Hand-over note: diagnostics laboratory group, customer visit

They run PCR by hand at eleven sites and want their own 96-well non-skirted low-profile PCR plate, 0.1 mL working volume, single use. Volume is 2,000,000 a year. Their present plates respond slowly in the cycler and cost too much to incinerate.

**What it must fit**
- Eight-channel pipettes: 8 x 12 wells at 9.00 mm, to ANSI/SLAS 4.
- Cycler blocks cut for the standard 0.2 mL tube cone: 17° included, 6.0 mm across at 11 mm above the tip. Socket mouths run from 5.6 mm (10 mm deep) to 6.4 mm (13 mm deep). Racks and spin adapters have the same sockets. Only the wells may touch the block.
- Adhesive film, or 8-cap strips with plugs for a 5.5 mm bore that reach 3 mm down. A thumb puts up to 25 N on each cap.
- A heated lid at 105 °C, pressing with 50 to 300 N in all.

**Targets**
- Within 130 x 85 mm in plan and 17 mm high.
- 13 g at most, because they pay for waste by weight.
- 100 µL must stay clear of the cap plugs.
- A 25 µL sample should have a time constant of 7 s or less behind the block.
- Spins at 2,000 g with 100 µL in each well.
- Freezer at -20 °C, cycling to 95 °C, one autoclave run at 121 °C while empty. It meets water, buffers and ethanol, and the liquid must be visible.
- Lifts out by hand after a run with 25 N or less.
- A gloved user must see or feel which way round it goes.
- €0.40 ex works at most.

**Our side**
The maker is a plastics moulder with a cleanroom. It can give this job one press for 7,500 hours a year. Its tools have cold runners only, and it won't mould walls under 0.25 mm.

## Design

**What one well has to do**

Almost everything in this brief happens 96 times over, so I start with a single well. The block fixes its lower outside: a 17° cone, 6.0 mm across at 11 mm above the tip. I close it with a full ball tangent to the cone, which comes out at 3.15 mm across.

The cone must wedge in the socket before the tip reaches the floor. In a 5.6 mm mouth it enters 9.66 mm, which leaves 0.34 mm in a 10 mm socket. In a 6.4 mm mouth it enters 12.34 mm, which leaves 0.66 mm of 13 mm.

The time constant sets the wall. Take 25 µL, or 0.105 J/K, and polypropylene at 0.2 W/mK. The ball hangs clear of the socket floor, so I count only the wetted flank, about 30 mm² at mid-wall. With 0.25 mm of wall that gives 0.105 x 0.00125 / 0.00003 = 4.4 s. Contact with the block and the liquid itself add to this: about 2 s if the liquid stands still, and about 1 s for 10 µm of air round the cone. I estimate 7.4 s in all, over the 7 s target, though convection in the liquid may shorten it. With a 0.5 mm wall inside the same cone the liquid stands higher and wets about 40 mm², yet the wall alone would take 6.6 s, which leaves next to nothing of the 7 s for the rest. So cone and floor are both 0.25 mm, the least this shop moulds. A thinner wall would be faster still.

The caps want a 5.5 mm bore, but a thin cone carried straight on upwards would be about 5.9 mm inside where the plug ends. So the bore stops following the cone at 10.5 mm above the tip and runs up at only 1° a side. It is 5.41 mm at 3 mm down and 5.50 mm just under the lead-in. Outside, the cone ends at 6.3 mm across and a nearly straight collar takes over. That leaves a 0.45 mm wall round the plug below the deck, to take the hoop tension.

100 µL stands 9.5 mm above the tip. With the well 15.3 mm tall, a 3 mm plug ends at 12.3 mm, so 2.8 mm of air remains. The liquid also lies below the block's surface, even in the shallowest socket. A full-height well of about 20 mm would break the 17 mm limit and add air for the sample to evaporate into.

**Holding 96 of them together**

Polystyrene is clear and cheap, but it softens near the lid's temperature and won't survive the autoclave. Polycarbonate survives both, but this plate's 12.9 cm³ would weigh 15.5 g in it, over the 13 g limit. Medical polypropylene weighs 11.6 g and stands up to the heat, water and ethanol. It is clear enough in a thin wall to show the liquid.

A stiff polycarbonate frame with polypropylene wells would lie flatter. It also needs a second material, a second cavity and a second injection unit, and I don't see €0.40 carrying those. Thermoforming from sheet is cheap, but each well has about 198 mm² of skin to draw from a 24 mm² mouth. A 1 mm sheet would average 0.12 mm there, and be thinner at the tip. So the plate is one injection moulding in one material.

The deck is 118 x 77 x 1 mm. A deck to the full microplate footprint, 127.8 x 85.5 mm, would be too wide and take the mass past 13 g. A 1.5 mm deck would bring it to 14 g. At the short ends 5.5 mm stays free outside the rims for fingers.

Between every four wells I put a 3.2 mm hole, 77 in all. They save 0.54 g a plate, about a tonne of resin a year. They also soften the deck a little. That helps because polypropylene outgrows an aluminium block by about 0.4 mm over the 99 mm grid in a 40 K swing.

For orientation, the corner at H12 is cut off by 3.5 mm and the other three are rounded at R3.

**Making the seal**

Film could lie on a flat deck, but the roller's force would then spread over some 6,000 mm². Raised rims, 7.5 mm across and 0.5 mm high, gather it on 96 lands of 14.7 mm² each, for about four times the pressure. The lead-in for the plugs is steep, 15° to the axis and 0.5 mm deep, so the land stays 0.72 mm wide. A 45° lead-in of that depth would halve it.

At 95 °C the trapped air and vapour reach 125 + 84 - 101 = 108 kPa above atmosphere. On the 5.77 mm opening that lifts the film with 2.8 N. A 300 N lid gives each well 3.1 N, so it just holds the film down. A 50 N lid gives 0.5 N, and the adhesive must carry the remaining 2.3 N, or 0.16 MPa on the land.

The lid's load runs from the rim down the collar into the cone. The worst case is the 5.6 mm socket, where the flank's projected area is 17 mm². Without friction, 3.1 N gives 0.18 MPa of contact pressure and 0.18 x 2.8 / 0.25 = 2 MPa of hoop compression. I reckon on about 7 MPa of yield in hot polypropylene.

A cap pushed in at 25 N is the harder case, 16 MPa by the same sum, but it happens at room temperature against about 30 MPa. Spinning at 2,000 g with 100 µL in each well puts only 4.3 N on each.

**Filling and stripping the thin cones**

One impression is enough if the cycle stays near my estimate of 12 s: 2,000,000 x 12 s is about 6,700 hours. Two impressions would double the 96 cores and sockets to no purpose.

The mould parts flat at the deck's top, so no parting line crosses a land or a cone. Everything draws in one straight pull. The bore and collar have 1° of draft, the deck edge and holes 3°, and the rims 5°. The edge and the holes are widest at the top.

Melt enters by four fan gates, 6 x 0.7 mm, on the far long edge, clear of the rims. It spreads through the 1 mm deck and turns down into each collar past a 0.4 mm chamfer. Each socket has a vent pin at its floor, or trapped air would leave the tip short.

The plate shrinks onto its core pins. Sleeves round the 77 hole pins push it off right beside the wells, helped by 40 pins on the margins. There are 0.8 mm of flat deck between a hole and a rim's foot for the sleeve to push on.

Nothing is bought in but resin and bags, and nothing is assembled. The shop moulds the plate, trims the gates, cools it flat, leak-tests every well and bags it.

**Against the brief**

- Grid: pitch met, 8 x 12 at 9.00 mm as drawn; moulded positions to be measured. ANSI/SLAS 4 also sets A1 14.38 and 11.24 mm in from the edges. Here it is 9.5 and 7 mm, a miss. The standard microplate footprint would break the 85 mm limit, so the customer must say which of the two governs.
- Sockets: met as drawn. The tip clears the floor by at least 0.34 mm, and the deck stays at least 1.46 mm above the block. A cone 0.1 mm too small across would use up the 0.34 mm, so the moulded fit is to be tested, also hot under the lid.
- Size: met, 118 x 77 x 15.3 mm.
- Mass: met, 11.6 g.
- 100 µL clear of the plugs: met, by 2.8 mm.
- Time constant: 7.4 s estimated against 7 s, so not shown; to be tested in a block. If it stays over, the cone needs a wall under 0.25 mm, which this shop won't mould.
- Caps: the bore suits the plugs; grip and the 25 N push are to be tested.
- Film: only just held by the lid at 300 N, and only if it presses evenly. At 50 N it depends on the adhesive, to be tested.
- Lid load and spin: low stresses by calculation, to be tested hot and at speed.
- Temperatures and liquids: the material suits them. Flatness after the autoclave and handling at -20 °C are to be tested.
- Visible liquid: met by the clear grade.
- Lifting out: 25 N or less isn't shown. The cone's 8.5° half-angle is shallow enough to stick: after a 300 N lid, a friction of 0.2 would hold the plate with 300 x (0.2 - 0.15) / (0.2 + 0.15) = 43 N. Cooling and creep may loosen it, to be tested; if they don't, the cones need a slicker surface.
- Orientation: met by sight, from the cut corner; through gloves it may be hard to tell from the R3 corners. The plate carries no row or column marks.
- Yearly volume: 6,700 of 7,500 hours, if the 12 s cycle is confirmed.
- €0.40: not costed; resin, press hours, tool and leak test must be priced before release. One material, one shot, the deck holes and no assembly serve it.

I accept some weak spots. The plate is flexible, stands on its own tips on a bench, and needs a rigid carrier in a robot. The thin cones nearest the gates may fill late, which the first short shots must settle. The cold runner wastes 14% of the plate's volume, and I won't regrind it into something that touches samples.

design.py (build123d, millimetres) builds the pieces and their assembly, and ends with product, the parts list, where each made piece names the folder of its shop programs. Its other words: bodies: what moves as one, the first standing still; order: each copy with the way it comes from, and how far; carries: the load of its use; yearly: how many are made in a year; spec: the ratings, loads, sizes and flows of such a product.

FILE: design.py
"""96-well non-skirted low-profile PCR plate, 0.1 mL: one moulding in clear polypropylene."""
from math import cos, radians, sin, tan

from build123d import *


# Well grid to ANSI/SLAS 4, centred on the deck; A1 is at the far left
PITCH = 9
COLUMNS, ROWS = 12, 8
HEIGHT = 15.3

# Deck
DECK_L, DECK_W, DECK_T = 118, 77, 1
CORNER_R = 3
CORNER_CUT = 3.5  # marks H12
HOLE_D = 3.2  # one amid every four wells
DECK_DRAFT = 3  # edge and holes
EDGE_R = 0.2  # lower edge

# Rim and mouth: the land takes a sealing film, the bore the plugs of a standard 8-cap strip
RIM_D, RIM_H = 7.5, 0.5
RIM_DRAFT = 5
RIM_FOOT, RIM_EDGE = 0.2, 0.1
MOUTH_D = 5.5
LEAD_IN, LEAD_IN_ANGLE = 0.5, 15  # depth, and angle to the axis: steep, so that the land stays broad
COLLAR_D = 6.3
COLLAR_ROOT = 0.4  # chamfer that leads the melt from the deck into the collar
WELL_DRAFT = 1  # collar and bore

# Cone: seats in the standard 0.2 mL socket of a cycler block, 17 degrees included and 6 across at the shoulder
CONE_ANGLE = 17
SHOULDER_D = 6
SHOULDER_Z = 11  # the standard cone's length, so that it bears before the tip
WALL = 0.25

DECK_TOP = HEIGHT - RIM_H
DECK_UNDER = DECK_TOP - DECK_T
LEAN = radians(CONE_ANGLE / 2)
CONE_SLOPE = tan(LEAN)
WELL_SLOPE = tan(radians(WELL_DRAFT))
DECK_SLOPE = tan(radians(DECK_DRAFT))
LAND_INNER_R = MOUTH_D / 2 + LEAD_IN * tan(radians(LEAD_IN_ANGLE))
TIP_R = (SHOULDER_D / 2 - SHOULDER_Z * CONE_SLOPE) / (1 / cos(LEAN) - CONE_SLOPE)  # a full ball, tangent to the cone


def cone_r(z):
    """Outside radius of the cone at height z."""
    return SHOULDER_D / 2 + (z - SHOULDER_Z) * CONE_SLOPE


def draw_tip(radius):
    """Draws an arc about the tip's centre, from the axis to the cone, and gives the point where they meet."""
    flank = (radius * cos(LEAN), TIP_R - radius * sin(LEAN))
    TangentArc((0, TIP_R - radius), flank, tangent=(1, 0))
    return flank


def make_well():
    """The outside of one well: tip, cone, collar and rim."""
    collar_z = SHOULDER_Z + (COLLAR_D - SHOULDER_D) / 2 / CONE_SLOPE
    root = (COLLAR_D / 2 + (DECK_UNDER - collar_z) * WELL_SLOPE, DECK_UNDER)
    foot = (RIM_D / 2, DECK_TOP)
    deck_r = RIM_D / 2 + 2 * RIM_FOOT
    land = (RIM_D / 2 - RIM_H * tan(radians(RIM_DRAFT)), HEIGHT)
    with BuildPart() as well:
        with BuildSketch(Plane.XZ) as half:
            with BuildLine():
                Polyline(draw_tip(TIP_R), (COLLAR_D / 2, collar_z), root, (deck_r, DECK_UNDER),
                         (deck_r, DECK_TOP), foot, land, (0, HEIGHT), (0, 0))
            make_face()
            for corner, size in ((root, COLLAR_ROOT), (foot, RIM_FOOT), (land, RIM_EDGE)):
                chamfer(half.vertices().sort_by_distance(corner)[0], size)
        revolve(axis=Axis.Z)
    return well.part


def make_bore():
    """The inside of one well: tip, cone, cap seat and lead-in. The cone holds the 0.1 mL, clear of a cap's plug."""
    wall = WALL / cos(LEAN)
    seat_top = HEIGHT - LEAD_IN
    seat_z = seat_top - (cone_r(seat_top) - wall - MOUTH_D / 2) / (CONE_SLOPE - WELL_SLOPE)
    with BuildPart() as bore:
        with BuildSketch(Plane.XZ):
            with BuildLine():
                Polyline(draw_tip(TIP_R - WALL), (cone_r(seat_z) - wall, seat_z), (MOUTH_D / 2, seat_top),
                         (LAND_INNER_R, HEIGHT), (0, HEIGHT), (0, WALL))
            make_face()
        revolve(axis=Axis.Z)
    return bore.part


def make_deck():
    """The plain deck; its drafted edge is widest above."""
    with BuildPart() as deck:
        with BuildSketch(Plane.XY.offset(DECK_UNDER)) as outline:
            Rectangle(DECK_L, DECK_W)
            h12 = (DECK_L / 2, -DECK_W / 2)
            fillet(outline.vertices().sort_by_distance(h12)[1:], CORNER_R)
            chamfer(outline.vertices().sort_by_distance(h12)[0], CORNER_CUT)
        extrude(amount=DECK_T)
        draft(deck.faces().sort_by(Axis.Z)[1:-1], Plane.XY.offset(DECK_TOP), -DECK_DRAFT)
        fillet(deck.edges().group_by(Axis.Z)[0], EDGE_R)
    return deck.part


def make_plate():
    deck, well, bore = make_deck(), make_well(), make_bore()
    with BuildPart() as plate:
        add(deck)
        with Locations((0, 0, DECK_UNDER)), GridLocations(PITCH, PITCH, COLUMNS - 1, ROWS - 1):
            Cone(HOLE_D / 2 - DECK_T * DECK_SLOPE, HOLE_D / 2, DECK_T,
                 align=(Align.CENTER, Align.CENTER, Align.MIN), mode=Mode.SUBTRACT)
        with GridLocations(PITCH, PITCH, COLUMNS, ROWS):
            add(well)
            add(bore, mode=Mode.SUBTRACT)
    return plate.part


if __name__ == "__main__":
    assembly = Compound(children=[
        Location() * make_plate(),  # Plate-1
    ])

GRAMS = 11.6
WEIGHT_N = round(GRAMS * 0.00981, 2)
LID_N = 300  # a cycler's heated lid, shared by the 96 rims
DEPTH = round(HEIGHT - WALL, 2)
SEATED = SHOULDER_Z  # how far the cones enter a rack or block
A1_X, A1_Y = -(COLUMNS - 1) * PITCH / 2, (ROWS - 1) * PITCH / 2
MARGIN = [DECK_L / 2 - 3, 0, DECK_TOP]  # where the fingers take the deck
A1_LAND = [A1_X - (MOUTH_D + RIM_D) / 4, A1_Y, HEIGHT]
A1_FLOOR = [A1_X, A1_Y, WALL]
ALL_RIMS = [0, 0, HEIGHT]  # the centre of a load that lies evenly on the 96 lands


def act(name, mate, at, by, curve, source="estimated", **more):
    """One step of routine work with other ware; the curve is mm against N."""
    return {"act": name, "mate": mate, "from": curve[0][0], "to": curve[-1][0], "grip": "Plate-1", "at": at,
            "by": by, "curve": curve, "source": source, **more}


product = {
    "name": "96-well non-skirted low-profile PCR plate, 0.1 mL",
    "yearly": 2_000_000,
    "pieces": {"Plate": {"folder": "plate", "material": "PP medical", "finish": "clear"}},
    "bodies": {"plate": ["Plate-1"]},
    "order": [{"put": ["Plate-1"]}],
    "carries": [{"on": ["Plate-1"], "newtons": LID_N}],  # shared by 96 rims, each over its own seated cone
    "spec": {
        "size": [DECK_L, DECK_W, HEIGHT],
        "grams": GRAMS,
        "mates": [["Plate-1", "tube 0.2"],  # the cone of each well; a low-profile well is shorter above it
                  ["Plate-1", "pitch 9"]],
        "wetted": ["Plate-1"],
        "meets": ["water", "ethanol", "autoclave"],
        "range_c": [-20, 121],  # freezer to autoclave, unloaded
        "celsius": [-20, 105],  # freezer to heated lid
        "drop_mm": 900,  # off a bench
        "rcf": 2000,  # in an adapter that carries the cones
        # Where an act has "hold", one hand keeps the deck down in the rack and the other works the mate
        "acts": [
            act("lift", "bench", MARGIN, ["weight"], [[0, WEIGHT_N], [30, WEIGHT_N]], "worked"),
            act("plate in nest", "96-hole PCR rack", MARGIN, ["weight", "cones landing in the rack"],
                [[0, -WEIGHT_N], [SEATED - 0.2, -WEIGHT_N], [SEATED, 1]]),
            act("fill the wells", "8-channel pipette", A1_FLOOR, ["tips touching the floors"],
                [[0, 0], [DEPTH, 0], [DEPTH + 0.05, 0.5]], hold="Plate-1"),
            act("press film on", "sealing film", ALL_RIMS, ["adhesive"], [[0, 0], [0.1, 10], [0.2, 40]], hold="Plate-1"),
            act("strip cap", "8-cap strip", A1_LAND, ["plug stretching the collar", "flange on the rim"],
                [[0, 0], [LEAD_IN, 4], [1, 18], [2.7, 16], [3, 25]], hold="Plate-1"),  # each cap, in place of the film
            act("plate in nest, centrifuge", "spin adapter", MARGIN, ["weight", "cones landing in the adapter"],
                [[0, -WEIGHT_N], [SEATED - 0.2, -WEIGHT_N], [SEATED, 1]]),
            act("plate in nest, cycler", "PCR block", MARGIN, ["weight", "cones wedging in the block"],
                [[0, -WEIGHT_N], [SEATED - 0.5, -WEIGHT_N], [SEATED, 5]]),
            act("heated lid clamp", "heated lid", ALL_RIMS, ["96 rims, collars and cones pressed into the block"],
                [[0, 0], [0.2, 50], [0.3, LID_N]]),
            act("pull out of the block", "PCR block", MARGIN, ["weight", "cones sticking after the run"],
                [[0, 0], [0.5, 10], [1, WEIGHT_N], [HEIGHT, WEIGHT_N]]),
            act("seal peel", "sealing film", A1_LAND, ["adhesive"],
                [[0, 0], [5, 12], [15, 8], [110, 8], [DECK_L, 0]], hold="Plate-1"),
        ],
    },
}
